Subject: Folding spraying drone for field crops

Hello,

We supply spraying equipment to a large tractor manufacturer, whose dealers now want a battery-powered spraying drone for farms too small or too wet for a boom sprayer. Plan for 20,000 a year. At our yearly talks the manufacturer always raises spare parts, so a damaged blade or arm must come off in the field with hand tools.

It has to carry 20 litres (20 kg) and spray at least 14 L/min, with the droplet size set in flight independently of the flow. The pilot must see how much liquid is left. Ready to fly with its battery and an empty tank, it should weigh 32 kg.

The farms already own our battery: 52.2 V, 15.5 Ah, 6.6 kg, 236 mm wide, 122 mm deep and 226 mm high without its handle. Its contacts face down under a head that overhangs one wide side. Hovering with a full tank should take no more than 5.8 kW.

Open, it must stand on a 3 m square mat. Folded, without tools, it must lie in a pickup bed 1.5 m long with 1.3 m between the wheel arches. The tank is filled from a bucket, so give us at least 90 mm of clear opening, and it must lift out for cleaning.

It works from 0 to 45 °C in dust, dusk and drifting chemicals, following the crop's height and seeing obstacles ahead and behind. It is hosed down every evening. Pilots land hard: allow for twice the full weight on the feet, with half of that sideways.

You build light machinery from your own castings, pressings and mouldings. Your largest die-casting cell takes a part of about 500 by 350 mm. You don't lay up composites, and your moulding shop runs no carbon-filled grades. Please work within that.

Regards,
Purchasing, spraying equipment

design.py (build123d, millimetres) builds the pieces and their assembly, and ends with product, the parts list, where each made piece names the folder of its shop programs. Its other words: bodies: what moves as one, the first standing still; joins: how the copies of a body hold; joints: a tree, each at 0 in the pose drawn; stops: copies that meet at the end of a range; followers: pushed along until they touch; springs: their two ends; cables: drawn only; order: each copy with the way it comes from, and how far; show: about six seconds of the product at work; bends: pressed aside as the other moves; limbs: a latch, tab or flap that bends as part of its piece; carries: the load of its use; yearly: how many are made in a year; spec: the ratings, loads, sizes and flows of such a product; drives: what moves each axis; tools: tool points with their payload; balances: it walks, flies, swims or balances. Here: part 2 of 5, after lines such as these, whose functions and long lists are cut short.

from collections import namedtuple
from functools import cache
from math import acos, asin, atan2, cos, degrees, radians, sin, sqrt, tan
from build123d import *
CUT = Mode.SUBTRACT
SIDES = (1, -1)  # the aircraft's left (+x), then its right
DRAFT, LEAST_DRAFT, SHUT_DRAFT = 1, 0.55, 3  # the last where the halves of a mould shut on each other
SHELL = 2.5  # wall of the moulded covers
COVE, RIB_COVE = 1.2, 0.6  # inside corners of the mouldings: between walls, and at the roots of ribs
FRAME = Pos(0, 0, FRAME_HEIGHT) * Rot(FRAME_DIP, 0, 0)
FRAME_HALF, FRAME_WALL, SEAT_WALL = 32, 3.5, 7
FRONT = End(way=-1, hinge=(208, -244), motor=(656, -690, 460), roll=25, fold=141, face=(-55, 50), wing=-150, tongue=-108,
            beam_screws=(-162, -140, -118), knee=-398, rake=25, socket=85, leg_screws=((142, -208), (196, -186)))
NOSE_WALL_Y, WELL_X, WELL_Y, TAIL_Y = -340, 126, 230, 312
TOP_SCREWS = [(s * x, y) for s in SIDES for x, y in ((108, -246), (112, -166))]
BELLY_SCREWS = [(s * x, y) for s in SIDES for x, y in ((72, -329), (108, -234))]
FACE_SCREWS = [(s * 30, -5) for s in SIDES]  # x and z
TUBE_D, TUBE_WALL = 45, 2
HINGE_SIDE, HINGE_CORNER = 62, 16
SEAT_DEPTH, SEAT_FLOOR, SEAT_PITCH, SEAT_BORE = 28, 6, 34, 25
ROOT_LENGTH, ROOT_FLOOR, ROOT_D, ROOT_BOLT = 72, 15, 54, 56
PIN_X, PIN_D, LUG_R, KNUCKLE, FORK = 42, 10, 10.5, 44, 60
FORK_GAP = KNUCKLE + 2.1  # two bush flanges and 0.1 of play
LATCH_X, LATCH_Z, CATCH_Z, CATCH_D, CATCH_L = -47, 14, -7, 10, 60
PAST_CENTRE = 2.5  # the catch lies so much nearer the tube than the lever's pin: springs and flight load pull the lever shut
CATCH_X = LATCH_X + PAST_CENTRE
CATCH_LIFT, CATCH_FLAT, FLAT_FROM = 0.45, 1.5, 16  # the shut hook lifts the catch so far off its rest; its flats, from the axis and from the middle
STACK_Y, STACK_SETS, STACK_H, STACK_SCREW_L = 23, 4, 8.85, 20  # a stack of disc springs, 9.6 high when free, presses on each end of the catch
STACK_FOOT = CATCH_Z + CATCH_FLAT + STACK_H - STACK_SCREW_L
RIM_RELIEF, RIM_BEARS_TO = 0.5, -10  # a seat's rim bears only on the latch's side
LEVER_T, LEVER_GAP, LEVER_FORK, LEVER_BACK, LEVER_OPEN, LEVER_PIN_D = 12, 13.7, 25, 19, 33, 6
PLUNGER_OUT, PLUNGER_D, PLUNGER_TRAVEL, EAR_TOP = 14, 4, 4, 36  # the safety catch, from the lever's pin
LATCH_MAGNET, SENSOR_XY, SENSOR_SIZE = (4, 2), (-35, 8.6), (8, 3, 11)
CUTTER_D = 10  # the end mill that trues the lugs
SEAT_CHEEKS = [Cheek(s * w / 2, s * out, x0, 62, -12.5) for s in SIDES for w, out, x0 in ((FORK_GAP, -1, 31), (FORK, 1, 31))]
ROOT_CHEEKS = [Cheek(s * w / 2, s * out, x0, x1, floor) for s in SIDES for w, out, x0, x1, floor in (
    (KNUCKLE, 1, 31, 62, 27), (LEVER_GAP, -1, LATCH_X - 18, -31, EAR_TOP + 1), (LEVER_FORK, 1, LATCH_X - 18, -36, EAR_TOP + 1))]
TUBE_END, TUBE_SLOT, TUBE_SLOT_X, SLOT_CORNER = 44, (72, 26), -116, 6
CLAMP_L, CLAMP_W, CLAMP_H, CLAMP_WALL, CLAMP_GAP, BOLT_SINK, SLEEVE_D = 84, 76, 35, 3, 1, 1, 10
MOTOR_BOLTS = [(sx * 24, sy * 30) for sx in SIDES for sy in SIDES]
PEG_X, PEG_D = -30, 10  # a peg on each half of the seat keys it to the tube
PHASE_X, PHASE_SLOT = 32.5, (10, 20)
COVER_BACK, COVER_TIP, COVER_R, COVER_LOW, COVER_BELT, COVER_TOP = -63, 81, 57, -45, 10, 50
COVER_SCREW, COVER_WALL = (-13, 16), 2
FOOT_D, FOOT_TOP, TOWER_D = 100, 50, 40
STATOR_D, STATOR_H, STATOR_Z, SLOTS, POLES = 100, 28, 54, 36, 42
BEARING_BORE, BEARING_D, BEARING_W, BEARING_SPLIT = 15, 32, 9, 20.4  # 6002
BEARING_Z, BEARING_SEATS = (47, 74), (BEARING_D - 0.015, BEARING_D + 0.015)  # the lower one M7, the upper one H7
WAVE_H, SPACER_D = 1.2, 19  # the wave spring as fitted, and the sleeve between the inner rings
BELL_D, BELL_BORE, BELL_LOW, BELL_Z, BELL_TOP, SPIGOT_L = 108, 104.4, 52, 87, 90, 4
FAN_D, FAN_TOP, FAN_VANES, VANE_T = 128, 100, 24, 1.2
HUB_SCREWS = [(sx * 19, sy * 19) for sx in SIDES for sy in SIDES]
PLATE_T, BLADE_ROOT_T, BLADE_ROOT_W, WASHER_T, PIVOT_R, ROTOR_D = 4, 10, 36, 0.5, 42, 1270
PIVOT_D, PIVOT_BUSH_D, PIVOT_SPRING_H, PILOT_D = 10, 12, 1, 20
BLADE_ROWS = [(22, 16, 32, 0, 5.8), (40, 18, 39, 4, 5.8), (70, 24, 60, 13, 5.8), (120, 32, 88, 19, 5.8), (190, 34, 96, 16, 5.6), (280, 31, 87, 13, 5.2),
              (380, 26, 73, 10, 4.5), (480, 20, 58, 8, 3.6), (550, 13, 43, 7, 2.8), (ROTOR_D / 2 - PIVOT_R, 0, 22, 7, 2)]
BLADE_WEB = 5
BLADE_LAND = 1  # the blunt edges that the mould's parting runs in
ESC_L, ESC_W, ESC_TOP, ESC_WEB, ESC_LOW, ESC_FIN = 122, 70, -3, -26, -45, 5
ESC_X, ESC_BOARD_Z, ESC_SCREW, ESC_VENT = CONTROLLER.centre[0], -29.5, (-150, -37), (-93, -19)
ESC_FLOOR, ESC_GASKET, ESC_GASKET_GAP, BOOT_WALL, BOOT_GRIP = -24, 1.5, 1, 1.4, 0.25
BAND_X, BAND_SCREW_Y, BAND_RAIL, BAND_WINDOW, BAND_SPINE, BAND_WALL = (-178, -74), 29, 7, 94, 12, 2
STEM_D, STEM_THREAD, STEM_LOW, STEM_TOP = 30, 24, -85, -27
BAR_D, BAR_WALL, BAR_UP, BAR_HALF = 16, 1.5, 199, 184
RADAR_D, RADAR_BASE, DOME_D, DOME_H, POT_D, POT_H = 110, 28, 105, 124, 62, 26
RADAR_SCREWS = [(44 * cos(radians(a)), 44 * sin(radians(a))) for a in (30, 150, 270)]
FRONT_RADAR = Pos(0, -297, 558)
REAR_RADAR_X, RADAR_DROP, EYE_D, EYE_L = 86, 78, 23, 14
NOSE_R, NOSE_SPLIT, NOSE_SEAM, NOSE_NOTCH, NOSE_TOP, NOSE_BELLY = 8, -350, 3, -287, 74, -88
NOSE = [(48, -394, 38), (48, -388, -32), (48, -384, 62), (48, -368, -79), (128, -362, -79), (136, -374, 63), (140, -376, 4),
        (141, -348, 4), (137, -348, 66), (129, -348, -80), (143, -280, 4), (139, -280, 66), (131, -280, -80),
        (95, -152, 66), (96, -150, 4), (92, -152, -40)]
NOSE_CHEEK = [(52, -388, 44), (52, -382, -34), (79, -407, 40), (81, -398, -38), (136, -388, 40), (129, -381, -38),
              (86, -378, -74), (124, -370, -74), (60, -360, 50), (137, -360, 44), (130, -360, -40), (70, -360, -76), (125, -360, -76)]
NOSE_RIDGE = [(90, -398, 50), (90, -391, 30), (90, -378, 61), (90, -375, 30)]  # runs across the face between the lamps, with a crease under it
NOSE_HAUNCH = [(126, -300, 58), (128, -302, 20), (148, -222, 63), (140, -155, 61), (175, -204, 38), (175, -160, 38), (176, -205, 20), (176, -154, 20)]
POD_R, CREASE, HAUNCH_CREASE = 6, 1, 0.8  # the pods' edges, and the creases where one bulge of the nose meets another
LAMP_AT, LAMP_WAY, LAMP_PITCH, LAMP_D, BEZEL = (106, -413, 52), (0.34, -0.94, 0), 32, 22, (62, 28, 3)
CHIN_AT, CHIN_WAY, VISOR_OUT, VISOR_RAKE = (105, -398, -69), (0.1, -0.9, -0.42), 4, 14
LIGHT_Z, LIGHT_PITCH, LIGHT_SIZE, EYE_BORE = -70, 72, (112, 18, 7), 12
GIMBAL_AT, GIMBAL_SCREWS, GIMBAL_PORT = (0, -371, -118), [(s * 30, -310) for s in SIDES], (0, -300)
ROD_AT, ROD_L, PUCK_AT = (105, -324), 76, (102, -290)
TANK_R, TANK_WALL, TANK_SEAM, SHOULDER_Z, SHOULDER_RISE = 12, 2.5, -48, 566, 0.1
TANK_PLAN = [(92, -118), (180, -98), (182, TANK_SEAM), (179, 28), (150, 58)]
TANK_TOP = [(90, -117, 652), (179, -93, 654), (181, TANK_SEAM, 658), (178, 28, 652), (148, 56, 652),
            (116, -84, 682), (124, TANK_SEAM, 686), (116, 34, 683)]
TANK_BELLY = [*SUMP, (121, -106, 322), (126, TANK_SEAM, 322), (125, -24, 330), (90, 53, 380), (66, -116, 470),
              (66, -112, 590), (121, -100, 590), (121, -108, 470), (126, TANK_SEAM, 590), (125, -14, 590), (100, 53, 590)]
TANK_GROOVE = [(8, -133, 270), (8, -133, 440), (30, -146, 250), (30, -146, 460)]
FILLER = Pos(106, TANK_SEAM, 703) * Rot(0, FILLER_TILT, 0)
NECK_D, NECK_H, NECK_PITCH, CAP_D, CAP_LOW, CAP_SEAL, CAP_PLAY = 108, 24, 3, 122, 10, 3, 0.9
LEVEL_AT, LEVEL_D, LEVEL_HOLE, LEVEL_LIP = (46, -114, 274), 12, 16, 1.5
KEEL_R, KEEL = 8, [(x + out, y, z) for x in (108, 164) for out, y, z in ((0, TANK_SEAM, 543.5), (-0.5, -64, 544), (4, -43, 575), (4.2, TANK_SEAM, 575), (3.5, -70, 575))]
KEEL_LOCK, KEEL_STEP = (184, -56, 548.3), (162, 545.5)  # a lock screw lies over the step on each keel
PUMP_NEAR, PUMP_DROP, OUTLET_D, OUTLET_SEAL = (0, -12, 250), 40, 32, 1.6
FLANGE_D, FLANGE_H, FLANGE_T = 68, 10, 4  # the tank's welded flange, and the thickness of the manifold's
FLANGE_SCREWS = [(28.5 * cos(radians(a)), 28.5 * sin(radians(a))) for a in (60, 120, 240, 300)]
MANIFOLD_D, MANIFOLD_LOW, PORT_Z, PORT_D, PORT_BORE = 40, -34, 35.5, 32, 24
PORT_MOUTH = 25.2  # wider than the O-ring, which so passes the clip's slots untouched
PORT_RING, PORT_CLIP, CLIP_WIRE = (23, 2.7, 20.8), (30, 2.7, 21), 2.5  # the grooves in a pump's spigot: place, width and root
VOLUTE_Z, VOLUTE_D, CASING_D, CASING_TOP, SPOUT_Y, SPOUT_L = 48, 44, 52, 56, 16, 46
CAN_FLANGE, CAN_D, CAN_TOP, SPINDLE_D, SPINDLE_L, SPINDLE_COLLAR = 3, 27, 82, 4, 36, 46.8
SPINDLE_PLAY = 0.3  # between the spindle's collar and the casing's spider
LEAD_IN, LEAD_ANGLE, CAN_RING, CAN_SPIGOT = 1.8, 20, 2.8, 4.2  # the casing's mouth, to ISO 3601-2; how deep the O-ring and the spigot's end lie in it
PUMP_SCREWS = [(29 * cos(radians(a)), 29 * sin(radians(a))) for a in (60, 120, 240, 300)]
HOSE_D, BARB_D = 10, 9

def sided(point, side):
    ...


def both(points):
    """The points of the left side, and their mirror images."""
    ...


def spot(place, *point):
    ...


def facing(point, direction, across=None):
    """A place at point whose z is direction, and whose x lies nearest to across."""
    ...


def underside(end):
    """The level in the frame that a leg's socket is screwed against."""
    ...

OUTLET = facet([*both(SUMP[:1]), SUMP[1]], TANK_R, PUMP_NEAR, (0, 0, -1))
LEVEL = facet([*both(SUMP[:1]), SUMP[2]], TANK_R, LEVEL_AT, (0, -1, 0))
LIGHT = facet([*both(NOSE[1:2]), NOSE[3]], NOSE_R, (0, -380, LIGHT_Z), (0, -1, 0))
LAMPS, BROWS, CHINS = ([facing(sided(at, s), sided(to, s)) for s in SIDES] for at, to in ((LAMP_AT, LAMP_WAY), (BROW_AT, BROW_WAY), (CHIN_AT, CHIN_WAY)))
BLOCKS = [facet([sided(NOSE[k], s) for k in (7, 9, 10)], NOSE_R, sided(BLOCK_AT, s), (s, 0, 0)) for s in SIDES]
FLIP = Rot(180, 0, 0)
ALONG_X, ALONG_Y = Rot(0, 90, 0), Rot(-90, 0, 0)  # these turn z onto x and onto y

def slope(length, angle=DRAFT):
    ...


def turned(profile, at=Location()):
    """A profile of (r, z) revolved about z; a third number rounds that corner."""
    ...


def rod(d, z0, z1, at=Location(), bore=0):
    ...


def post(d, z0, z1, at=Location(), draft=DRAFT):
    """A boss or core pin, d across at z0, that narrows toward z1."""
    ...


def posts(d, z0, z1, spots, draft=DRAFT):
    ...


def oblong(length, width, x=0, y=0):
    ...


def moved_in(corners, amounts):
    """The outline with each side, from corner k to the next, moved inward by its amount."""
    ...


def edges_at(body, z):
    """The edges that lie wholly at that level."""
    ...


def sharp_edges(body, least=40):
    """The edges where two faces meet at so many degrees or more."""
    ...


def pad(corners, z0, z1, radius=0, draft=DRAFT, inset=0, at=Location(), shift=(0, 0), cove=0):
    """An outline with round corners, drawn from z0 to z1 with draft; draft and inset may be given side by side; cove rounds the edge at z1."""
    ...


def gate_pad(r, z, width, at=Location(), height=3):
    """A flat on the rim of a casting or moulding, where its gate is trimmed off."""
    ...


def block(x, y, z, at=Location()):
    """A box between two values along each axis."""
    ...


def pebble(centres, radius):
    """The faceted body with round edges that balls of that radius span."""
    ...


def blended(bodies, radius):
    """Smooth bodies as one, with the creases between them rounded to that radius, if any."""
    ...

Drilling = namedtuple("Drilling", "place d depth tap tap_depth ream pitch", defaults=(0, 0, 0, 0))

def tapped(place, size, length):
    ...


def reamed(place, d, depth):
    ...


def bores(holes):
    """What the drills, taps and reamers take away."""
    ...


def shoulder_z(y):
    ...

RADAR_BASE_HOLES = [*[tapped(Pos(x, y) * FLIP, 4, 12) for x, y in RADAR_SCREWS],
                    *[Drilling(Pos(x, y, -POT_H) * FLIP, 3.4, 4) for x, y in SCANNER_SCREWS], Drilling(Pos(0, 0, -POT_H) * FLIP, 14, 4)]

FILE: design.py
def make_radar_base(machined=True):
    r, pot = RADAR_D / 2, POT_D / 2
    with BuildPart() as base:
        add(turned([(0, -POT_H), (pot - 0.7, -POT_H, 2), (pot, 0, 1), (r, 0), (r - 0.7, RADAR_BASE), (DOME_D / 2 - 0.4, RADAR_BASE),
                    (r - 3.7, 3, 1.5), (pot - 2.5, 3, 2), (pot - 3.3, 3 - POT_H, 1), (0, 3 - POT_H)]))
        add([*posts(9, 3, 10, RADAR_SCREWS, 2), gate_pad(r, 0, 11)])
        if machined:
            add(bores(RADAR_BASE_HOLES), mode=CUT)
    return base.part


def make_radome():
    r = DOME_D / 2
    with BuildPart() as dome:
        add(turned([(r - 2.3, -3), (r - 0.6, -3), (r - 0.6, 0), (r + 0.5, 0), (r - 1.5, DOME_H, 7), (0, DOME_H),
                    (0, DOME_H - SHELL), (r - 4, DOME_H - SHELL, 4.5)]))
    return dome.part


HANGER_HOLES = [Drilling(Pos(EYE_D / 2, RADAR_DROP, EYE_L / 2 + 1) * ALONG_X, 4.2, EYE_D + 1)]


def make_radar_bracket(machined=True):
    """Hangs the rear radar's base on the crossbar."""
    with BuildPart() as bracket:
        add([post(RADAR_D - 6, 0, 4, draft=2), gate_pad(RADAR_D / 2 - 3, 0, 6, Rot(0, 0, -90))])
        add(pad([(-30, 30), (30, 30), (10, RADAR_DROP), (-10, RADAR_DROP)], 0, 4, draft=2))
        add(post(POT_D + 10, 4, 10, draft=2))
        add(pad(oblong(3, 36, 0, 52), 4, 9, draft=2))
        add(post(EYE_D, 0, EYE_L, Pos(0, RADAR_DROP), 0.6))
        add(post(BAR_D + 0.4, EYE_L, 0, Pos(0, RADAR_DROP), 0.6), mode=CUT)
        add([post(POT_D + 4, 10, 0), *posts(4.6, 4, 0, RADAR_SCREWS)], mode=CUT)
        if machined:
            add(bores(HANGER_HOLES), mode=CUT)
    return bracket.part


def make_radar_stay(machined=True):
    """Steadies the free end of the rear radome."""
    with BuildPart() as stay:
        add(pad([(-12, 0), (12, 0), (9, RADAR_DROP), (-9, RADAR_DROP)], 0, 3, draft=2))
        add(pad(oblong(2.5, 60, 0, 39), 3, 6, draft=2))
        add(post(26, 0, 9, draft=12))
        add(post(17, 9, 3, draft=2), mode=CUT)
        add(post(EYE_D, 0, EYE_L, Pos(0, RADAR_DROP), 0.6))
        add(post(BAR_D + 0.4, EYE_L, 0, Pos(0, RADAR_DROP), 0.6), mode=CUT)
        if machined:
            add(bores(HANGER_HOLES), mode=CUT)
    return stay.part


# ---------------------------------------------------------------- nose

def pod(place, face, back, spread, wall):
    """A bulge with a flat face on place, which widens by spread as it runs aft to y = back."""
    front = [spot(place, x, y, -POD_R) for x, y in face]
    middle = spot(place, 0, 0, -POD_R)
    return pebble(front + [(p.X + (p.X - middle.X) * spread, back, p.Z + (p.Z - middle.Z) * spread) for p in front], POD_R - wall)


@cache
def nose_body(wall):
    """What the three covers share: the hull and the radar's pedestal; with a wall, the room inside."""
    top = [tuple(spot(FRAME.inverse() * FRONT_RADAR, x, y, -NOSE_R)) for x, y in ((52, -52), (54, 54))]
    pedestal = pebble(both([*top, (46, -377, 58), (78, -346, 56), (76, -222, 52)]), NOSE_R - wall)
    brows = [pod(place, [(-9, -12), (9, -12), (6, 6), (-6, 6)], -338, 0.15, wall) for place in BROWS]
    return blended([pebble(both(NOSE), NOSE_R - wall), pedestal, *brows], 0 if wall else CREASE)


def nose_face(wall):
    lamp = [(-20, -21), (18, -21), (30, -8), (30, 8), (25, 12), (-25, 12), (-30, 8), (-30, -8)]
    chin = [(-16, -9), (16, -9), (20, 17), (-20, 17)]
    bulges = [pebble(both(NOSE_RIDGE), NOSE_R - wall)]
    for k, side in enumerate(SIDES):
        bulges += [pebble([sided(p, side) for p in NOSE_CHEEK], NOSE_R - wall), pod(LAMPS[k], lamp, -362, 0.06, wall), pod(CHINS[k], chin, -364, 0.12, wall)]
    return blended([nose_body(wall), *bulges], 0 if wall else CREASE)


def visor_rim(place):
    return place * Pos(0, 0, VISOR_OUT) * Rot(VISOR_RAKE, 0, 0)


def visor(place):
    """The hood round the top and the sides of a chin camera, which shades its lens."""
    rim = [(-16, -8), (16, -8), (19.5, 14), (-19.5, 14)]
    ahead = Pos(place.position) * Plane.XZ.location
    with BuildPart() as hood:
        add(pad(rim, -8, 20, 4, LEAST_DRAFT, at=ahead))
        add(pad(rim, -8, 20, 2, -LEAST_DRAFT, [-SHELL, SHELL, SHELL, SHELL], at=ahead), mode=CUT)
        fillet([edge for edge in sharp_edges(hood) if abs((edge % 0.5).Y) > 0.9], 0.8)
        split(bisect_by=Plane(visor_rim(place)), keep=Keep.BOTTOM)
        split(bisect_by=Plane(place).offset(-1))
    return hood.part


def nose_rim(hand):
    """All that lies above the upper shell's rim (1), or below the lower one's (-1): the rims step round the frame's wings."""
    level = (FRAME_HALF if hand > 0 else underside(FRONT)) + hand * 0.3
    return pad([(-500, NOSE_SEAM), (NOSE_NOTCH, NOSE_SEAM), (NOSE_NOTCH + 5, level), (0, level), (0, hand * 250), (-500, hand * 250)],
               -300, 300, draft=0, at=Plane.YZ.location)


SPLIT_PLANE = Plane.XZ.offset(-NOSE_SPLIT)
SPOTS = [place * Pos(s * LAMP_PITCH / 2, 0) for place in LAMPS for s in SIDES]
FRONT_COVER_HOLES = [*[Drilling(place, 16, SHELL + 0.5) for place in SPOTS], *[Drilling(place, EYE_BORE, SHELL + 0.5) for place in BROWS + CHINS],
                     *[Drilling(LIGHT * Pos(x, 0), d, SHELL + 0.5) for x, d in ((-LIGHT_PITCH / 2, 4.5), (0, 9), (LIGHT_PITCH / 2, 4.5))]]


def make_front_cover(machined=True):
    with BuildPart() as cover:
        add([nose_face(0), *[visor(place) for place in CHINS]])
        fillet([edge for edge in sharp_edges(cover) if all(abs(spot(visor_rim(place).inverse(), *edge @ 0.5).Z) > 0.01 for place in CHINS)], CREASE)
        add(nose_face(SHELL), mode=CUT)
        split(bisect_by=SPLIT_PLANE)
        for x, z in FACE_SCREWS:
            wall = Pos(x, NOSE_WALL_Y + slope(z + FRAME_HALF - 5.5), z) * ALONG_Y
            add(post(13.8, -57, 0, wall, LEAST_DRAFT))
            fillet(cover.edges(Select.NEW), COVE)
            add(post(5.3, 0, -53.5, wall, LEAST_DRAFT), mode=CUT)
        if machined:
            add(bores(FRONT_COVER_HOLES), mode=CUT)
    return cover.part


def radar_well():
    return post(POT_D + 10, 50, 115, Pos(0, spot(FRAME.inverse() * FRONT_RADAR, 0, 0, 0).Y))


UPPER_SHELL_HOLES = [Drilling(FRAME.inverse() * FRONT_RADAR * Pos(x, y), 4.5, SHELL + 0.5) for x, y in RADAR_SCREWS]


def make_upper_shell(machined=True):
    bosses = posts(15, NOSE_TOP - 1, FRAME_HALF, TOP_SCREWS)
    with BuildPart() as shell:
        add(blended([nose_body(0), pebble(both(NOSE_HAUNCH), NOSE_R)], HAUNCH_CREASE))
        with BuildPart(mode=CUT) as room:
            add([nose_body(SHELL), pebble(both(NOSE_HAUNCH), NOSE_R - SHELL)])
            add(bosses[::2], mode=CUT)
            fillet(room.edges(Select.NEW), COVE)
        add(nose_rim(1), mode=Mode.INTERSECT)
        split(bisect_by=SPLIT_PLANE, keep=Keep.BOTTOM)
        add(bosses)
        add(posts(10.5, NOSE_TOP + 1, FRAME_HALF + SHELL, TOP_SCREWS), mode=CUT)
        add(posts(4.6, FRAME_HALF + SHELL, FRAME_HALF, TOP_SCREWS), mode=CUT)
        add([radar_well(), *posts(8.4, NOSE_TOP, NOSE_TOP - SHELL, both([PUCK_AT]))], mode=CUT)
        if machined:
            add(bores(UPPER_SHELL_HOLES), mode=CUT)
    return shell.part


LOWER_SHELL_HOLES = [Drilling(place, 8.4, SHELL + 0.5) for place in BLOCKS]


def make_lower_shell(machined=True):
    bosses = posts(15, NOSE_BELLY - 1, -FRAME_HALF, BELLY_SCREWS)
    with BuildPart() as shell:
        add(nose_body(0))
        with BuildPart(mode=CUT) as room:
            add(nose_body(SHELL))
            add(bosses, mode=CUT)
            fillet(room.edges(Select.NEW), COVE)
        add(nose_rim(-1).fuse(*bosses), mode=Mode.INTERSECT)
        split(bisect_by=SPLIT_PLANE, keep=Keep.BOTTOM)
        add(posts(10.5, NOSE_BELLY - 1, -FRAME_HALF - SHELL, BELLY_SCREWS), mode=CUT)
        add(posts(4.6, -FRAME_HALF - SHELL, -FRAME_HALF, BELLY_SCREWS), mode=CUT)
        for d, spots in ((4.6, GIMBAL_SCREWS), (16, [GIMBAL_PORT]), (8.4, both([ROD_AT]))):
            add(posts(d, NOSE_BELLY, NOSE_BELLY + SHELL, spots), mode=CUT)
        if machined:
            add(bores(LOWER_SHELL_HOLES), mode=CUT)
    return shell.part


def make_lamp_bezel():
    with BuildPart() as bezel:
        with BuildSketch():
            SlotOverall(*BEZEL[:2])
        extrude(amount=BEZEL[2], taper=10)
        add(gate_pad(BEZEL[1] / 2, 0, 4, Rot(0, 0, -90), 1.5))
        with Locations(Plane.XY.offset(BEZEL[2])), GridLocations(LAMP_PITCH, 0, 2, 1):
            CounterBoreHole(8, LAMP_D / 2 + 0.1, 1.5)
    return bezel.part


# ---------------------------------------------------------------- tank and pumps

def tank_body(wall):
    r = NECK_D / 2 - wall
    with BuildPart() as body:
        add(pebble(both([*[(x, y, shoulder_z(y)) for x, y in TANK_PLAN], *TANK_TOP]), TANK_R - wall))
        add(pebble(both(TANK_BELLY), TANK_R - wall))
        fillet(body.edges(Select.NEW), 2 + wall)
        for s in SIDES:
            with BuildPart() as keel:
                add(pebble([sided(p, s) for p in KEEL], KEEL_R - wall))
                add(pad(oblong(30, 60, s * (KEEL_STEP[0] + 15), KEEL_STEP[1] + 30), 20, 100, 2 + wall, 0, -wall, Plane.XZ.location), mode=CUT)
                fillet(keel.edges(Select.NEW), 4.2 - wall)
            fillet(body.edges(Select.NEW), 1.5 + wall)
        add(pebble(both(TANK_GROOVE), TANK_R + wall), mode=CUT)
        add(turned([(0, -60), (r + 4, -60), (r + 5, -2 - 0.4 * wall, 4 - wall), (r, 3 - 0.4 * wall, 2 + wall), (r, NECK_H + wall), (0, NECK_H + wall)], FILLER))
        fillet(body.edges(Select.NEW), 1 + wall)
    return body.part


TANK_HOLES = [Drilling(OUTLET, OUTLET_D + 0.5, TANK_WALL + 2), Drilling(LEVEL, LEVEL_HOLE, TANK_WALL + 2)]


def make_tank(machined=True):
    with BuildPart() as tank:
        add(tank_body(0))
        add(tank_body(TANK_WALL), mode=CUT)
        if machined:
            add(bores(TANK_HOLES), mode=CUT)
    return tank.part


CAP_ROOF = NECK_H + CAP_SEAL - 1  # the closed-cell seal is squeezed by a third, with about 50 N


def make_tank_cap():
    r, top, bore = NECK_D / 2, CAP_ROOF + 3, (NECK_D + CAP_PLAY) / 2
    with BuildPart() as cap:
        add(turned([(bore + 1, CAP_LOW), (CAP_D / 2, CAP_LOW), (CAP_D / 2 - 0.2, CAP_LOW + 3), (r + 3.5, CAP_LOW + 3), (r + 3, top, 2),
                    (4, top), (4, CAP_ROOF), (bore, CAP_ROOF), (bore + slope(CAP_ROOF - CAP_LOW, LEAST_DRAFT), CAP_LOW + 1)]))
        add([pad(oblong(8, 4, r + 5.5), CAP_LOW, top + 3, 1, at=Rot(0, 0, a)) for a in range(0, 360, 45)])
        add(turned([(r - 5, top - 1), (r - 2, top - 1), (r - 2.3, top + 3), (r - 4.7, top + 3)]))
    return cap.part


CAP_SEAL_SIZE = (NECK_D - 0.4, NECK_D - 12)


def make_cap_seal():
    with BuildPart() as seal:
        with BuildSketch():
            Circle(CAP_SEAL_SIZE[0] / 2)
            Circle(CAP_SEAL_SIZE[1] / 2, mode=CUT)
        extrude(amount=CAP_SEAL)
    return seal.part


MANIFOLD_SEAT, MANIFOLD_NECK, MANIFOLD_FOOT, STRAINER_TOP, CHAMBER_D = PUMP_DROP - FLANGE_H, 6, 10, 26, 35.5
MANIFOLD_HOLES = [Drilling(Pos(x, y, MANIFOLD_SEAT), 4.5, FLANGE_T + 1) for x, y in FLANGE_SCREWS]


def make_tank_flange():
    """Its two rings are hot-plate welded round the tank's outlet; the manifold seats on z = 0, over the seal's recess"""
    r, bore = FLANGE_D / 2, OUTLET_D / 2
    with BuildPart() as flange:
        add(turned([(bore + 0.1, OUTLET_SEAL), (20.4, OUTLET_SEAL), (20.5, 0), (r, 0), (r - 0.2, FLANGE_H), (r - 3, FLANGE_H), (r - 3.2, 4, 1), (bore + 3.7, 4, 1),
                    (bore + 3.5, FLANGE_H), (bore + 0.3, FLANGE_H)]))
        add(posts(9.6, 4, FLANGE_H - 0.5, FLANGE_SCREWS))
        add(posts(5.1, 0, FLANGE_H, FLANGE_SCREWS, LEAST_DRAFT), mode=CUT)
    return flange.part


def manifold_cores():
    """The four cores: from the tank's end, from the drain's, and from each pump's."""
    port = [(0, 6), (PORT_BORE / 2 - 0.11, 6), (PORT_BORE / 2 + 0.08, PORT_CLIP[0] - 4), (PORT_MOUTH / 2, PORT_CLIP[0] - 2),
            (PORT_MOUTH / 2 + 0.5, PORT_Z + 40), (0, PORT_Z + 40)]
    r, top = OUTLET_D / 2, MANIFOLD_SEAT + MANIFOLD_NECK
    face = [(0, STRAINER_TOP), (12.8, STRAINER_TOP), (13, top), (r - 0.3, top), (r - 0.1, MANIFOLD_SEAT, RIB_COVE), (FLANGE_D / 2, MANIFOLD_SEAT), (FLANGE_D / 2 + 1, 90), (0, 90)]
    chamber = [(0, -80), (CHAMBER_D / 2, -80), (CHAMBER_D / 2 - slope(80 + STRAINER_TOP), STRAINER_TOP, COVE), (0, STRAINER_TOP)]
    return [turned(face), turned(chamber), *[turned(port, Rot(0, s * 90, 0)) for s in SIDES]]


def make_manifold(machined=True):
    """Screwed under the tank's flange. A pump plugs into each side, where a tongue between two of its ears clocks it; the drain cap holds the strainer in."""
    r, under = MANIFOLD_D / 2, MANIFOLD_SEAT - FLANGE_T
    with BuildPart() as manifold:
        add(turned([(0, under - 1), (FLANGE_D / 2, under - 1), (FLANGE_D / 2, MANIFOLD_SEAT), (OUTLET_D / 2, MANIFOLD_SEAT + MANIFOLD_NECK), (0, MANIFOLD_SEAT + MANIFOLD_NECK)]))
        for s in SIDES:
            split(bisect_by=Plane((0, s * FLANGE_SCREWS[0][1], under), z_dir=(0, -s * slope(1, LEAST_DRAFT), 1)))
        add(turned([(0, MANIFOLD_LOW - 1), (r, MANIFOLD_LOW + 0.1), (r, MANIFOLD_LOW + MANIFOLD_FOOT), (r - 1, under, 1.5), (r + 2, under + 0.1), (0, under + 1)]))
        add(turned([(0, -PORT_Z - 0.3), (PORT_D / 2, 0.1 - PORT_Z), (PORT_D / 2, PORT_Z - 0.1), (0, PORT_Z + 0.3)], ALONG_X))
        fillet(manifold.edges(Select.NEW), COVE)
        add([pad(oblong(26, 3.2, x, under + 2), 0, s * 10.5, at=Plane.XZ.location) for s in SIDES for x in (CASING_TOP - 13.5, 13.5 - CASING_TOP)])
        add(manifold_cores(), mode=CUT)
        for x, z in oblong(2 * PORT_CLIP[0], PORT_CLIP[2] + 7):  # slots for the clips' legs
            add([pad(oblong(CLIP_WIRE, 7, x, z), 0, s * 14, draft=-LEAST_DRAFT, at=Plane.XZ.location) for s in SIDES], mode=CUT)
        if machined:
            add(bores(MANIFOLD_HOLES), mode=CUT)
    return manifold.part


INLET_Z, CASING_FOOT, INLET_D, INLET_COLLAR = PORT_Z - 16, PORT_Z + 0.1, PORT_BORE - 0.1, PORT_MOUTH - 0.05


def spout_place(side):
    """z runs out along the pump's outlet, aft."""
    return Pos(0, SPOUT_Y, VOLUTE_Z) * Rot(0, side * 90, 0)


def spout_core(side):
    return post(7, SPOUT_L + 30, 6, spout_place(side), 0.5)


def make_pump_casing(side, machined=True):
    r, room, stock = CASING_D / 2, VOLUTE_D / 2, 0 if machined else 0.2
    mouth, spider = room + slope(LEAD_IN, LEAD_ANGLE), SPINDLE_COLLAR - SPINDLE_PLAY
    with BuildPart() as casing:
        add(turned([(0, INLET_Z), (INLET_D / 2 - 0.6, INLET_Z), (INLET_D / 2 + stock, INLET_Z + 0.6 + stock), (INLET_D / 2 + 2 * stock, PORT_CLIP[0] - 0.5),
                    (INLET_COLLAR / 2 + stock, PORT_CLIP[0] + 0.5), (INLET_COLLAR / 2 + 1.5 * stock, CASING_FOOT), (r - 1, CASING_FOOT, 2), (r, VOLUTE_Z), (r - 0.2, CASING_TOP), (0, CASING_TOP)]))
        for x, y in PUMP_SCREWS:
            ear = Pos(x, y) * Rot(0, 0, Vector(1, 0).get_signed_angle(Vector(x, y), Vector(0, 0, 1)))
            add([pad(oblong(11, 8, -1.5), VOLUTE_Z, CASING_TOP, 3, at=ear)])
        add(turned([(0, 0), (5.5, 0), (5.5, SPOUT_L - 14), (BARB_D / 2, SPOUT_L - 13), (BARB_D / 2, SPOUT_L - 5), (5, SPOUT_L - 4.8),
                    (4.2, SPOUT_L), (0, SPOUT_L)], spout_place(side)))
        add(turned([(0, INLET_Z), (7.8, INLET_Z), (8, CASING_FOOT + 3), (room - 0.4, CASING_FOOT + 3, 1),
                    (room, CASING_TOP - LEAD_IN, 1), (mouth, CASING_TOP), (0, CASING_TOP)]), mode=CUT)
        fillet(edges_at(casing, CASING_TOP).sort_by_distance((0, 0, CASING_TOP))[0], 0.2)
        add([pad(oblong(2, 17), INLET_Z, CASING_FOOT), post(8.2, INLET_Z, spider)])  # the spider that carries the spindle's other end
        add(post(SPINDLE_D + 0.25, spider, INLET_Z, draft=LEAST_DRAFT), mode=CUT)
        add([spout_core(side), *posts(3.6, CASING_TOP, VOLUTE_Z, PUMP_SCREWS, 0.6)], mode=CUT)
        if machined:
            add([rod(PORT_D, z - width / 2, z + width / 2, bore=root) for z, width, root in (PORT_RING, PORT_CLIP)], mode=CUT)
    return casing.part


def make_pump_can():
    """The containment shell between the two rings of magnets; a shoulder on its spigot pushes the O-ring past the casing's lead-in"""
    r, top, tip, shoulder = CAN_D / 2, CASING_TOP + CAN_FLANGE, CASING_TOP - CAN_SPIGOT, CASING_TOP - LEAD_IN
    with BuildPart() as can:
        add(turned([(r - 1.5, CASING_TOP), (18.5, CASING_TOP), (18.6, tip), (20.4, tip, 0.4), (20.4, shoulder), (21.8, shoulder), (21.9, CASING_TOP), (34, CASING_TOP),
                    (33.9, top), (r, top), (r - 0.3, CAN_TOP, 1), (0, CAN_TOP), (0, CAN_TOP - 2), (SPINDLE_D / 2 + 0.03, CAN_TOP - 2),
                    (SPINDLE_D / 2 + 0.09, CAN_TOP - 8), (4, CAN_TOP - 8), (4.2, CAN_TOP - 2), (r - 1.8, CAN_TOP - 2)]))
        add(posts(3.5, top, CASING_TOP, PUMP_SCREWS), mode=CUT)
    return can.part


IMPELLER_Z, IMPELLER_END, IMPELLER_HUB, MAGNET_Z = 49, CAN_TOP - 8.2, 10, (61, 73)
IMPELLER_HOLES = [Drilling(Pos(0, 0, IMPELLER_END), SPINDLE_D + 0.2, IMPELLER_END - IMPELLER_Z + 0.5)]


def make_impeller(machined=True):
    """Open impeller with six vanes; the wet magnet is bonded on its hub"""
    r, lead = IMPELLER_HUB / 2, SPINDLE_D / 2 - 0.2
    with BuildPart() as impeller:
        add(turned([(lead, IMPELLER_Z), (20, IMPELLER_Z), (19.9, IMPELLER_Z + 2), (r + 1.2, IMPELLER_Z + 2, COVE), (r + 1, MAGNET_Z[0]),
                    (r - 0.02, MAGNET_Z[0]), (r - 0.15, IMPELLER_END), (lead - 0.25, IMPELLER_END)]))
        add([pad(oblong(12, 2, 13), IMPELLER_Z, CASING_FOOT + 4.5, 0.6, at=Rot(0, 0, a)) for a in range(30, 360, 60)])
        fillet(edges_at(impeller, IMPELLER_Z).filter_by(lambda edge: not edge.is_closed), 0.9)
        if machined:
            add(bores(IMPELLER_HOLES), mode=CUT)
    return impeller.part


# ---------------------------------------------------------------- arm fold

def cheek_cuts(cheeks, top):
    """What the end mill takes away beside each cheek, from its floor up to top."""
    with BuildPart() as cuts:
        for cheek in cheeks:
            with BuildSketch(Plane.XY.offset(cheek.floor)):
                with Locations(((cheek.x0 + cheek.x1) / 2, cheek.y + cheek.out * CUTTER_D / 2)):
                    SlotCenterToCenter(cheek.x1 - cheek.x0, CUTTER_D)
            extrude(amount=top - cheek.floor)
    return cuts.part


def lug(profile, radius, y0, y1, parting, reach):
    """A lug with that (x, z) profile between y0 and y1, whose cheeks narrow from the parting to each z of reach."""
    with BuildPart() as feature:
        add([pad(oblong(140, abs(y1 - y0), 0, (y0 + y1) / 2), parting, z) for z in reach])
        with BuildSketch(Plane.XZ) as side:
            Polygon(*[p[:2] for p in profile], align=None)
            if radius:
                fillet([side.vertices().sort_by_distance((*p[:2], 0))[0] for p in profile if len(p) == 3], radius)
        extrude(amount=50, both=True, mode=Mode.INTERSECT)
    return feature.part


HINGE_SEAT_HOLES = [reamed(Pos(PIN_X, FORK / 2, 0) * ALONG_Y, PIN_D + 0.04, FORK + 2), *[tapped(Pos(CATCH_X, s * STACK_Y, STACK_FOOT), 5, 16) for s in SIDES],
                    *[Drilling(Pos(x, y, -SEAT_DEPTH) * FLIP, 5.5, SEAT_FLOOR + 0.5) for x, y in oblong(SEAT_PITCH, SEAT_PITCH)]]


def make_hinge_seat(machined=True):
    """The fixed half of a fold: one fork carries the pin, the other guides the catch, whose spring screws stand beside it."""
    low, floor, square = -SEAT_DEPTH, SEAT_FLOOR - SEAT_DEPTH, oblong(HINGE_SIDE, HINGE_SIDE)
    pin = [(24.2, low), (PIN_X + LUG_R + 0.6, low), (PIN_X + LUG_R - 0.2, LUG_R, "round"), (PIN_X - LUG_R + 0.2, LUG_R, "round"), (PIN_X - LUG_R - 0.2, -3), (25, -4)]
    catch = [(-28, low), (CATCH_X - 9.5, low), (CATCH_X - 9, -1, "round"), (-28.5, -1)]
    with BuildPart() as seat:
        add(pad(square, low, 0, HINGE_CORNER))
        add(pad(oblong(60, 80, RIM_BEARS_TO + 30), 0, -RIM_RELIEF, draft=30), mode=CUT)
        add([pad(oblong(27, 50, 38), low, floor, 2, 2), pad(oblong(36, 2 * STACK_Y + 14, -34), low, floor, 6, 2)])
        for s in SIDES:
            add(lug(pin, LUG_R - 0.3, s * (FORK_GAP / 2 - 1), s * (FORK / 2 + 0.9), low, [LUG_R + 1]))
            add(lug(catch, 3, s * 10.4, s * FLAT_FROM, low, [0]))
            add([post(12, floor, STACK_FOOT, Pos(CATCH_X, s * STACK_Y), 2), lug([(-20, low), (CATCH_X, low), (CATCH_X + 1, STACK_FOOT - 1), (-37, STACK_FOOT - 1), (-32, -2), (-21, -2)],
                                                                               0, s * (STACK_Y - 2.5), s * (STACK_Y + 2.5), low, [0])])
        add(pad(square, 0, floor, HINGE_CORNER - 5, 1.5, 5), mode=CUT)
        add(pad(oblong(16, 22.6, -29), 0, floor, draft=1.5), mode=CUT)  # the hook swings in here, past the lock sensor
        add(pad(oblong(CATCH_D + 0.5, 2 * FLAT_FROM + 1, CATCH_X), 0, CATCH_Z - CATCH_D / 2 - CATCH_LIFT), mode=CUT)
        add([post(SEAT_BORE + 0.6, floor, low, draft=3), *posts(3.8, STACK_FOOT, low, [(CATCH_X, s * STACK_Y) for s in SIDES])], mode=CUT)
        if machined:
            add(cheek_cuts(SEAT_CHEEKS, LUG_R + 1), mode=CUT)
            add(bores(HINGE_SEAT_HOLES), mode=CUT)
    return seat.part


CATCH_HOLE = 6.5


def make_catch_pin():
    """Lies along y; it slides on the two spring screws, and the stacks bear on its flats"""
    with BuildPart() as pin:
        Cylinder(CATCH_D / 2, CATCH_L, rotation=(90, 0, 0))
        add([block((-CATCH_D, CATCH_D), (s * FLAT_FROM, s * CATCH_L), (CATCH_FLAT, CATCH_D)) for s in SIDES], mode=CUT)
        with GridLocations(0, 2 * STACK_Y, 1, 2):
            Hole(CATCH_HOLE / 2)
    return pin.part


ROOT_BORE = TUBE_D + 0.2  # room for the bond

ARM_ROOT_HOLES = [reamed(Pos(PIN_X, KNUCKLE / 2, 0) * ALONG_Y, PIN_D + 2, KNUCKLE + 2),
                  reamed(Pos(LATCH_X, LEVER_FORK / 2, LATCH_Z) * ALONG_Y, LEVER_PIN_D + 0.04, LEVER_FORK + 2),
                  Drilling(Pos(LATCH_X, LEVER_FORK / 2, LATCH_Z + PLUNGER_OUT) * ALONG_Y, 7, LEVER_FORK + 4, 8, LEVER_FORK + 2, pitch=1),
                  Drilling(Pos(0, ROOT_D / 2, ROOT_BOLT) * ALONG_Y, 5.2, ROOT_D + 1)]
LATCH = Pos(LATCH_X, 0, LATCH_Z)


def lever_recess():
    """The back of the open lever comes to rest on its slope."""
    inner = LATCH_X + LEVER_BACK / cos(radians(LEVER_OPEN)) + slope(LATCH_Z, LEVER_OPEN)
    width = LEVER_GAP + 2.2
    return pad(oblong(20, width, inner - 10), 0, 24, draft=[2, LEVER_OPEN, 2, SHUT_DRAFT]) + pad(oblong(8, width, inner - 2), 0, 6, draft=2)


def knuckle_cores():
    """A pin from each side cores the knuckle for its bushes."""
    return [post(11.4 + 2 * slope(40), 40 + KNUCKLE / 2, 1, Pos(PIN_X, 0) * Rot(-90 * s, 0, 0)) for s in SIDES]


def make_arm_root(machined=True):
    """The moving half of a fold, bonded and bolted on the tube."""
    r, stock = ROOT_BORE / 2, 0.4
    knuckle = [(PIN_X - LUG_R, 0), (PIN_X - LUG_R + 0.3, -LUG_R, "round"), (PIN_X + LUG_R - 0.3, -LUG_R, "round"), (PIN_X + LUG_R, 0),
               (PIN_X + LUG_R - 0.3, LUG_R, "round"), (PIN_X - 4, LUG_R), (PIN_X - 9, 6), (26, 6), (26, 0)]
    gusset = [(21, 0), (PIN_X, 0), (PIN_X, LUG_R - 0.5), (21, 32)]
    ear = [(-24, 0), (LATCH_X - 9, 0), (LATCH_X - 8, EAR_TOP, "round"), (-24.5, EAR_TOP)]
    with BuildPart() as root:
        add(pad(oblong(HINGE_SIDE, HINGE_SIDE), 0, 6, HINGE_CORNER, 2))
        add(post(ROOT_D + 2 * slope(ROOT_BOLT - 4), 0, ROOT_LENGTH))
        add([pad(oblong(12, 5, 30), 0, ROOT_LENGTH - 6, 1, [DRAFT, 2, DRAFT, 0], at=Rot(0, 0, a)) for a in range(45, 360, 90)])
        add(lug(knuckle, LUG_R - 0.6, -KNUCKLE / 2 - 0.7, KNUCKLE / 2 + 0.7, 0, [-LUG_R - 1, 27]))
        add([lug(gusset, 0, s * 4, s * 9, 0, [33]) for s in SIDES])
        add([lug(ear, 7.5, s * (LEVER_GAP / 2 - 0.9), s * (LEVER_FORK / 2 + 0.9), 0, [EAR_TOP + 1]) for s in SIDES])
        add([lever_recess(), *knuckle_cores()], mode=CUT)
        add(turned([(0, 0), (21.1, 0), (20.6, ROOT_FLOOR + stock), (r - stock - 1.1, ROOT_FLOOR + stock), (r - stock, ROOT_LENGTH), (0, ROOT_LENGTH)]), mode=CUT)
        if machined:
            add(turned([(0, ROOT_FLOOR), (r, ROOT_FLOOR), (r, ROOT_LENGTH - 1), (r + 1, ROOT_LENGTH), (0, ROOT_LENGTH)]), mode=CUT)
            add(cheek_cuts(ROOT_CHEEKS, -LUG_R - 1), mode=CUT)
            add(bores(ARM_ROOT_HOLES), mode=CUT)
    return root.part


LEVER = LATCH * Plane((0, 0, 0), (0, 0, 1), (0, 1, 0)).location  # x along the handle, y toward the tube, z along its pin
HOOK_AT, HOOK_W = (CATCH_Z - LATCH_Z + 0.1, PAST_CENTRE + 0.3), CATCH_D + 0.2  # the end and the width of the hook's milled slot
FORGE_DRAFT = 3
LATCH_MAGNET_AT = Pos(-29, 13, LEVER_T / 2)
LEVER_HOLES = [reamed(Pos(0, 0, LEVER_T / 2), LEVER_PIN_D + 0.06, LEVER_T + 2), Drilling(LATCH_MAGNET_AT, LATCH_MAGNET[0] + 0.1, LATCH_MAGNET[1]),
               Drilling(Pos(PLUNGER_OUT, 0, LEVER_T / 2), PLUNGER_D + 0.3, LEVER_T + 1)]
LEVER_GRIP = (112, 136)


def make_latch_lever(hand, machined=True):
    """Forging. Its hook passes behind the catch pin, lifts it against the springs and goes 7 degrees over centre; then the plunger drops in."""
    claw, throat, tube = HOOK_AT[0] - HOOK_W / 2, HOOK_AT[1] + HOOK_W / 2, -LATCH_X - TUBE_D / 2
    (a, b), stock = LEVER_GRIP, 0.8
    outline = [(claw + stock, -6.8), (claw + stock, 3), (HOOK_AT[0], throat - stock), (claw + HOOK_W - stock, 3), (-8, -8), (8, -9), (62, 2), (a, 9), (b, 9),
               (b, tube), (a, tube), (a - 6, 16), (62, 11), (22, 6), (12, 10), (-7, LEVER_BACK), (claw - 4, LEVER_BACK), (claw - 8, 8), (claw - 7, -5.5)]
    with BuildPart() as lever:
        add([pad(outline, 0, s * LEVER_T / 2, 2, FORGE_DRAFT) for s in SIDES])
        add(pad(oblong(b - a - 2, 8, (a + b) / 2, 14.5), hand * LEVER_T / 2, hand * 34, 2, FORGE_DRAFT))
        if machined:
            with BuildSketch():
                with Locations((HOOK_AT[0], HOOK_AT[1] - 10)):
                    SlotCenterToCenter(20, HOOK_W, rotation=90)
            extrude(amount=LEVER_T, both=True, mode=CUT)
            add(bores(LEVER_HOLES), mode=CUT)
    return lever.part


# ---------------------------------------------------------------- arm end

CLAMP_DRAFT = 0.6
CLAMP_FLANK = CLAMP_W / 2 - slope(CLAMP_H - COVER_SCREW[1] - 5, CLAMP_DRAFT)
MOTOR_SEAT_HOLES = [Drilling(facing((COVER_SCREW[0], s * CLAMP_FLANK, COVER_SCREW[1]), (0, s, 0)), 2.3, 8) for s in SIDES]


def washer_seats():
    return [pad(oblong(19, 19, x, y), CLAMP_H, CLAMP_H - BOLT_SINK, 8) for x, y in MOTOR_BOLTS]


def make_motor_seat(machined=True):
    """One of the two like halves that the motor's four bolts draw shut on the tube, until the washers seat on the sleeves, which bear the preload"""
    outline, floor, low, boss = oblong(CLAMP_L, CLAMP_W), CLAMP_H - CLAMP_WALL, CLAMP_GAP / 2, SLEEVE_D + 5
    with BuildPart() as seat:
        add(pad(outline, CLAMP_H, low, 8, CLAMP_DRAFT))
        with BuildPart(mode=CUT) as pockets:
            with BuildSketch(Plane.XY.offset(floor)) as plan:
                Polygon(*moved_in(outline, 4 * [CLAMP_WALL + slope(floor - low, CLAMP_DRAFT)]), align=None)
                for x, y in MOTOR_BOLTS:
                    with Locations(Pos(x, y) * Rot(0, 0, 90 if y > 0 else -90)):
                        Circle(boss / 2, mode=CUT)
                        Rectangle(boss, boss, align=(Align.MIN, Align.CENTER), mode=CUT)
                        Rectangle(CLAMP_W, CLAMP_WALL, mode=CUT)
                with Locations((PEG_X, 0)):
                    Circle(PEG_D / 2 + 0.5, mode=CUT)
                    Rectangle(PEG_D / 2, PEG_D + 1, align=(Align.MIN, Align.CENTER), mode=CUT)
                fillet(plan.vertices().filter_by(lambda corner: min(abs(abs(corner.Y) - MOTOR_BOLTS[0][1]), abs(corner.X - PEG_X)) > 0.01), CLAMP_WALL)
            extrude(amount=low - floor, taper=-CLAMP_DRAFT)
            fillet(edges_at(pockets, floor), COVE)
        add([pad(oblong(10, 4, COVER_SCREW[0] - 1, s * (CLAMP_W / 2 - 3.7)), floor, COVER_SCREW[1] - 5) for s in SIDES])
        add(rod(TUBE_D, -50, 50, ALONG_X), mode=CUT)
        add(post(PEG_D + 0.1, floor, TUBE_D / 2 - TUBE_WALL - 1, Pos(PEG_X, 0), CLAMP_DRAFT))
        add(post(PEG_D / 2, TUBE_D / 2 - TUBE_WALL - 1, CLAMP_H, Pos(PEG_X, 0)), mode=CUT)
        add(washer_seats(), mode=CUT)
        add([*posts(SLEEVE_D + 0.8, low, CLAMP_H - BOLT_SINK, MOTOR_BOLTS, LEAST_DRAFT), post(STEM_THREAD + 0.5, floor, CLAMP_H), pad(oblong(*PHASE_SLOT, PHASE_X), floor - COVE, CLAMP_H, 3)], mode=CUT)
        if machined:
            add(bores(MOTOR_SEAT_HOLES), mode=CUT)
    return seat.part


def cover_body(wall):
    """The left half of the motor cover as a solid, a little past the middle; with a wall, the room inside."""
    levels = [(COVER_LOW - 2, COVER_TIP, COVER_R, COVER_BACK), (COVER_BELT - wall / 3, COVER_TIP, COVER_R, COVER_BACK),
              (COVER_TOP + 1 - wall / 3, 55, 55, COVER_BACK + 4)]
    with BuildPart() as body:
        for z, tip, half, back in levels:
            r, tip, back = half - wall, tip - wall, back + wall
            with BuildSketch(Plane.XY.offset(z)):
                with BuildLine():
                    FilletPolyline((tip - r, r), (back + 26, r), (back, r - 24), (back - 1, -8), radius=9 - wall)
                    Polyline((back - 1, -8), (tip - 1, -8), (tip, 0))
                    CenterArc((tip - r, 0), r, 0, 90)
                make_face()
        loft(ruled=True)
        lean = slope(1, 1.5)
        for origin, inward in (((0, 0, COVER_TOP), (0, -lean, -1)), ((0, 0, COVER_LOW), (0, -lean, 1)), ((28, 0, COVER_LOW), (-0.38, -lean, 1))):
            split(bisect_by=Plane(origin, z_dir=inward).offset(wall))
    return body.part


def cover_openings():
    """For the motor, the tube and the lance."""
    return [rod(FOOT_D + 1, COVER_TOP - 6, COVER_TOP + 4), rod(TUBE_D + 1, COVER_BACK - 5, COVER_BACK + 10, ALONG_X), rod(STEM_D + 2, COVER_LOW - 4, COVER_LOW + 6)]


def make_motor_cover(side):
    well = Pos(COVER_SCREW[0], 0, COVER_SCREW[1]) * ALONG_Y
    with BuildPart() as cover:
        add(cover_body(0))
        with BuildPart(mode=CUT) as room:
            add(cover_body(COVER_WALL))
            add(post(14, COVER_R, CLAMP_FLANK, well), mode=CUT)
            fillet([edge for edge in sharp_edges(room) if (edge @ 0.5).Y > 0 and abs((edge @ 0.5).Y - CLAMP_FLANK) > 0.01], COVE)
        split(bisect_by=Plane.XZ, keep=Keep.BOTTOM)
        add([post(10, COVER_R + 1, CLAMP_FLANK + SHELL, well), post(3.4, CLAMP_FLANK + SHELL, CLAMP_FLANK, well), *cover_openings()], mode=CUT)
        if side < 0:
            mirror(about=Plane.XZ, mode=Mode.REPLACE)
    return cover.part


TOWER_TOP = BEARING_Z[1] + BEARING_W
MOTOR_FOOT_HOLES = [tapped(Pos(x, y, CLAMP_H) * FLIP, 6, 14) for x, y in MOTOR_BOLTS]
FOOT_WAIST, FOOT_SHOULDERS = 27, (BEARING_Z[0] + BEARING_W, BEARING_Z[1] - WAVE_H)  # the bore between the two bearings, and its ends


def make_motor_foot(machined=True):
    """Carries the stator outside its tower and two 6002 bearings inside it: the lower takes the thrust, the upper floats on the wave spring."""
    stock, lean = (0, 0) if machined else (0.4, 0.5)
    r, tower, waist = FOOT_D / 2, TOWER_D / 2 + stock, FOOT_WAIST / 2 - stock
    (tight, free), (low, high) = (d / 2 - stock for d in BEARING_SEATS), FOOT_SHOULDERS
    with BuildPart() as foot:
        add(turned([(tight, CLAMP_H), (r, CLAMP_H), (r - 0.4, FOOT_TOP), (r - 2.2, FOOT_TOP), (r - 2.8, CLAMP_H + 3, 1.5), (TOWER_D / 2 + 2.4, CLAMP_H + 3, 1.5),
                    (TOWER_D / 2 + 2, STATOR_Z), (tower + lean, STATOR_Z), (tower, TOWER_TOP), (free, TOWER_TOP), (free - lean, high + stock),
                    (waist, high + stock), (waist - lean, low - stock), (tight - lean, low - stock)]))
        add(posts(12, CLAMP_H + 3, CLAMP_H + 12, MOTOR_BOLTS, 2))
        add(posts(4.5, CLAMP_H, CLAMP_H + 12, MOTOR_BOLTS, 2), mode=CUT)
        add([pad(oblong(*PHASE_SLOT, PHASE_X), CLAMP_H + 3, CLAMP_H, 4, 3, -1, at=Rot(0, 0, a)) for a in range(0, 360, 90)], mode=CUT)
        if machined:
            add(bores(MOTOR_FOOT_HOLES), mode=CUT)
    return foot.part


SPACER_BORE, SPACER_L = BEARING_BORE + 0.2, BEARING_Z[1] - FOOT_SHOULDERS[0]


def make_bearing_spacer():
    """Carries the shaft screw's preload from one inner ring to the other, past the balls"""
    with BuildPart() as spacer:
        add(rod(SPACER_D, 0, SPACER_L, bore=SPACER_BORE))
    return spacer.part


SHAFT_HEAD, SHAFT_TOP, SHAFT_TAP = (PILOT_D - 0.04, 9), BELL_TOP + 5, 13
SHAFT_D = BEARING_BORE + 0.01


def make_motor_shaft():
    """The screw at its foot clamps bell, inner rings and spacer against its head, which centres the propeller."""
    r, low, top = SHAFT_D / 2, BEARING_Z[0] + 0.3, SHAFT_TOP + SHAFT_HEAD[1]
    with BuildPart() as shaft:
        add(turned([(0, low), (r - 0.6, low), (r, low + 0.6), (r, SHAFT_TOP), (SHAFT_HEAD[0] / 2, SHAFT_TOP),
                    (SHAFT_HEAD[0] / 2, top - 0.6), (SHAFT_HEAD[0] / 2 - 0.6, top), (0, top)]))
        add(bores([tapped(Pos(0, 0, low) * FLIP, 6, SHAFT_TAP)]), mode=CUT)
    return shaft.part


BELL_HOLES = [tapped(Pos(x, y, FAN_TOP), 5, 15) for x, y in HUB_SCREWS]
SPIGOT_D, HUB_BORE, BELL_STOCK = BELL_BORE - 0.05, BEARING_BORE - 0.03, 0.4


def make_motor_bell(machined=True):
    """Joins the magnet ring to the shaft and the blade clamp; spigot, shoulder, hub and bore are turned true to each other."""
    stock, lean = (0, 0) if machined else (BELL_STOCK, 0.3)
    r, spigot, bore, tip = BELL_D / 2, SPIGOT_D / 2, HUB_BORE / 2 - stock, BELL_Z - SPIGOT_L
    with BuildPart() as bell:
        add(turned([(bore - lean, TOWER_TOP - stock), (9.8 - stock / 2, TOWER_TOP - stock), (11.8, BELL_Z), (spigot - 1.9, BELL_Z), (spigot - 1.7, tip), (spigot + stock, tip),
                    (spigot + stock + lean, BELL_Z - stock), (r, BELL_Z - stock), (r - 0.1, BELL_TOP), (13, BELL_TOP, 1.5), (12.6, SHAFT_TOP), (bore, SHAFT_TOP)]))
        add([pad(oblong(14, 4, 18), BELL_TOP, BELL_TOP + 4, draft=3, at=Rot(0, 0, a)) for a in range(45, 360, 90)])
        add(posts(11, BELL_TOP, FAN_TOP, HUB_SCREWS, 2))
        add(posts(3.7, FAN_TOP, BELL_TOP, HUB_SCREWS, 2), mode=CUT)
        add([post(15, BELL_TOP, BELL_Z, Rot(0, 0, a) * Pos(PIVOT_R - 1, 0), 3) for a in range(0, 360, 36)], mode=CUT)
        if machined:
            add(bores(BELL_HOLES), mode=CUT)
    return bell.part


def make_motor_fan():
    """Lies on the bell, keyed by its four bosses and held down by the lower clamp plate; its two sockets keep the blade nuts from turning."""
    r, roof = FAN_D / 2, FAN_TOP - 2
    eye, below = r - 14.5, BELL_TOP - 3
    with BuildPart() as channel:  # between two vanes
        add(turned([(eye, below), (eye, roof), (r - 8, roof, 3), (r - 2, roof - 2, COVE), (r - 1.8, below)]))
        for s in SIDES:
            split(bisect_by=Plane(Rot(0, 0, s * 180 / FAN_VANES) * facing((0, -s * VANE_T / 2, BELL_TOP), (0, -s, -slope(1)))))
        fillet([edge for edge in sharp_edges(channel) - edges_at(channel, below) if (edge @ 0.5).X > eye + 1], RIB_COVE)
    with BuildPart() as fan:
        add(turned([(11, roof), (eye + 0.1, roof), (eye + 0.3, BELL_TOP), (r - 4, BELL_TOP), (r - 2.8, BELL_TOP - 2), (r, BELL_TOP - 2),
                    (r - 0.2, roof + 0.2), (r - 8, FAN_TOP), (11, FAN_TOP)]))
        with PolarLocations(0, FAN_VANES):
            add(channel.part, mode=CUT)
        socket = [(7.7 * cos(radians(a)), 7.7 * sin(radians(a))) for a in range(0, 360, 60)]
        add([pad(socket, roof, roof - 4, inset=-1.4, at=Pos(s * PIVOT_R, 0)) for s in SIDES])
        add([*posts(11, roof, FAN_TOP, HUB_SCREWS), *[pad(socket, FAN_TOP, roof - 4, draft=-DRAFT, at=Pos(s * PIVOT_R, 0)) for s in SIDES]], mode=CUT)
    return fan.part


PLATE_OUTLINE = [(PIVOT_R + 16, -13), (PIVOT_R + 16, 13), (26, 30), (-26, 30), (-PIVOT_R - 16, 13), (-PIVOT_R - 16, -13), (-26, -30), (26, -30)]
PLATE_CORNER = 10
PLATE_FITS = [(PILOT_D, (0, 0)), *[(PIVOT_D, p) for p in both([(PIVOT_R, 0)])]]  # reamed
PLATE_HOLES = [(5.3, p) for p in HUB_SCREWS]


def make_clamp_plate():
    with BuildPart() as plate:
        with BuildSketch():
            Polygon(*PLATE_OUTLINE, align=None)
            fillet(vertices(), PLATE_CORNER)
            for d, centre in PLATE_FITS + PLATE_HOLES:
                with Locations(centre):
                    Circle(d / 2, mode=CUT)
        extrude(amount=PLATE_T)
    return plate.part


def blade_line(row, hand, skin):
    """Points (y, z) from the leading to the trailing edge: the upper skin (1), the camber line (0) or the lower skin (-1)."""
    _, lead, chord, twist, thickness = row
    points = []
    for u, fullness in ((0, 0), (0.04, 0.45), (0.12, 0.8), (0.3, 1), (0.5, 0.88), (0.75, 0.52), (1, 0)):
        y = lead - u * chord
        camber = 0.012 * min(twist, 10) * chord * u * (1 - u)
        points.append((hand * y, slope(y, twist) + camber + skin * (BLADE_LAND + fullness * (thickness - BLADE_LAND)) / 2))
    return points


def make_blade(hand):
    """x runs out from the pivot."""
    with BuildPart() as blade:
        for row in BLADE_ROWS:
            upper, lower = blade_line(row, hand, 1), blade_line(row, hand, -1)
            with BuildSketch(Plane.YZ.offset(row[0])):
                with BuildLine():
                    for skin in (upper, lower):
                        add(Edge.make_spline([Vector(p) for p in skin], parameters=[0, 1, 2, 3.5, 5, 6.8, 8.6]))
                    Line(upper[0], lower[0])
                    Line(upper[-1], lower[-1])
                make_face()
        loft()
        with BuildSketch():
            with Locations((10, 0)):
                SlotCenterToCenter(20, BLADE_ROOT_W)
        extrude(amount=BLADE_ROOT_T / 2, both=True, taper=3)
        for s in SIDES:
            with BuildPart(mode=CUT):  # the root is cored alike from both sides, so that the pull runs through the middle of its web
                add(pad(oblong(BLADE_ROOT_W + 13.4, BLADE_ROOT_W - 6.6, 10), s * BLADE_ROOT_T / 2, s * BLADE_WEB / 2, BLADE_ROOT_W / 2 - 3.6))
                add(post(PIVOT_BUSH_D + 8, s * BLADE_WEB / 2, s * BLADE_ROOT_T / 2), mode=CUT)
        add(rod(PIVOT_BUSH_D - 0.08, -BLADE_ROOT_T / 2, BLADE_ROOT_T / 2), mode=CUT)
    return blade.part


ESC_OUTLINE = oblong(ESC_L, ESC_W, ESC_X)


def esc_flank(z):
    return ESC_W / 2 - slope(z - ESC_LOW)


def shroud_vents():
    return [pad(oblong(15, 9), 30, -4.5, 1.5, at=facing((ESC_VENT[0], s * ESC_W / 2, ESC_VENT[1]), (0, s, 0))) for s in SIDES]


ESC_SCREW_PLACES = [facing((ESC_SCREW[0], s * esc_flank(ESC_SCREW[1]), ESC_SCREW[1]), (0, s, slope(1))) for s in SIDES]
SHROUD_HOLES = [Drilling(place, 3.4, SHELL + 0.5) for place in ESC_SCREW_PLACES]
BAND_SCREWS = [(x, s * BAND_SCREW_Y) for x in BAND_X for s in SIDES]


def make_controller_shroud(machined=True):
    """Cradles the tube above its web, which drains through the two vents and is the lid of the controller's case."""
    floor, cove = ESC_FLOOR, (ESC_FLOOR - ESC_WEB) / 2
    with BuildPart() as shroud:
        add(pad(ESC_OUTLINE, ESC_LOW, ESC_TOP, 6))
        add(pad(ESC_OUTLINE, ESC_LOW, ESC_WEB, 3.5, inset=SHELL, cove=cove), mode=CUT)
        with BuildPart(mode=CUT) as trough:
            add(pad(ESC_OUTLINE, ESC_TOP, floor, 3.5, inset=SHELL + 0.4))
            add([pad(oblong(6.6, 8, x, 1.03 * y), floor, ESC_TOP, 1) for x, y in BAND_SCREWS], mode=CUT)
            fillet(sharp_edges(trough) - edges_at(trough, ESC_TOP), cove)
        add(rod(TUBE_D, ESC_X - 70, ESC_X + 70, ALONG_X * Rot(0, 0, 180)), mode=CUT)
        add([*posts(2.4, ESC_TOP, floor + 1, BAND_SCREWS, LEAST_DRAFT), pad(oblong(*TUBE_SLOT, TUBE_SLOT_X), floor, ESC_WEB, SLOT_CORNER), *shroud_vents()], mode=CUT)
        if machined:
            add(bores(SHROUD_HOLES), mode=CUT)
    return shroud.part


BAND_FOOT = ESC_TOP + 0.5  # the screws close this gap and so draw the band tight


def band_arch():
    return pad(oblong(TUBE_D, 2 * TUBE_D, 0, -TUBE_D / 2), -ESC_L / 2, ESC_L / 2, TUBE_D / 2 - 0.01, 0, at=Plane.YZ.location)


def band_plan():
    """The band seen from above. The mould shuts on its leaning ends."""
    return pad(oblong(ESC_L - 1.5, 2 * esc_flank(BAND_FOOT)), BAND_FOOT, TUBE_D / 2 + BAND_WALL + 1, 6, 2 * [DRAFT, SHUT_DRAFT])


def make_controller_band():
    """Two arches over the tube, joined by a spine and by a hollow rail on each side, which roofs the shroud."""
    r = TUBE_D / 2 + BAND_WALL
    screws = [(x - ESC_X, y) for x, y in BAND_SCREWS]
    with BuildPart() as band:
        add(pad(oblong(2 * ESC_L, 2 * esc_flank(BAND_FOOT) - 0.2), BAND_FOOT, BAND_RAIL))
        fillet(band.edges().filter_by(Axis.X).group_by(Axis.Z)[-1], 5)
        add(rod(2 * r, -ESC_L, ESC_L, ALONG_X))
        add(band_plan(), mode=Mode.INTERSECT)
        with BuildPart(mode=CUT) as hollow:
            add(pad(oblong(BAND_WINDOW, 2 * esc_flank(BAND_FOOT) - 2 * BAND_WALL), BAND_FOOT, BAND_RAIL - BAND_WALL))
            fillet(hollow.edges().filter_by(Axis.X).group_by(Axis.Z)[-1], 5 - BAND_WALL)
        add([pad(oblong(BAND_WINDOW, r, 0, s * (BAND_SPINE + r) / 2), r + 1, BAND_RAIL) for s in SIDES], mode=CUT)
        add([band_arch(), *posts(6.2, BAND_RAIL, BAND_FOOT + 3.5, screws), *posts(3.3, BAND_FOOT + 3.5, BAND_FOOT, screws)], mode=CUT)
    return band.part
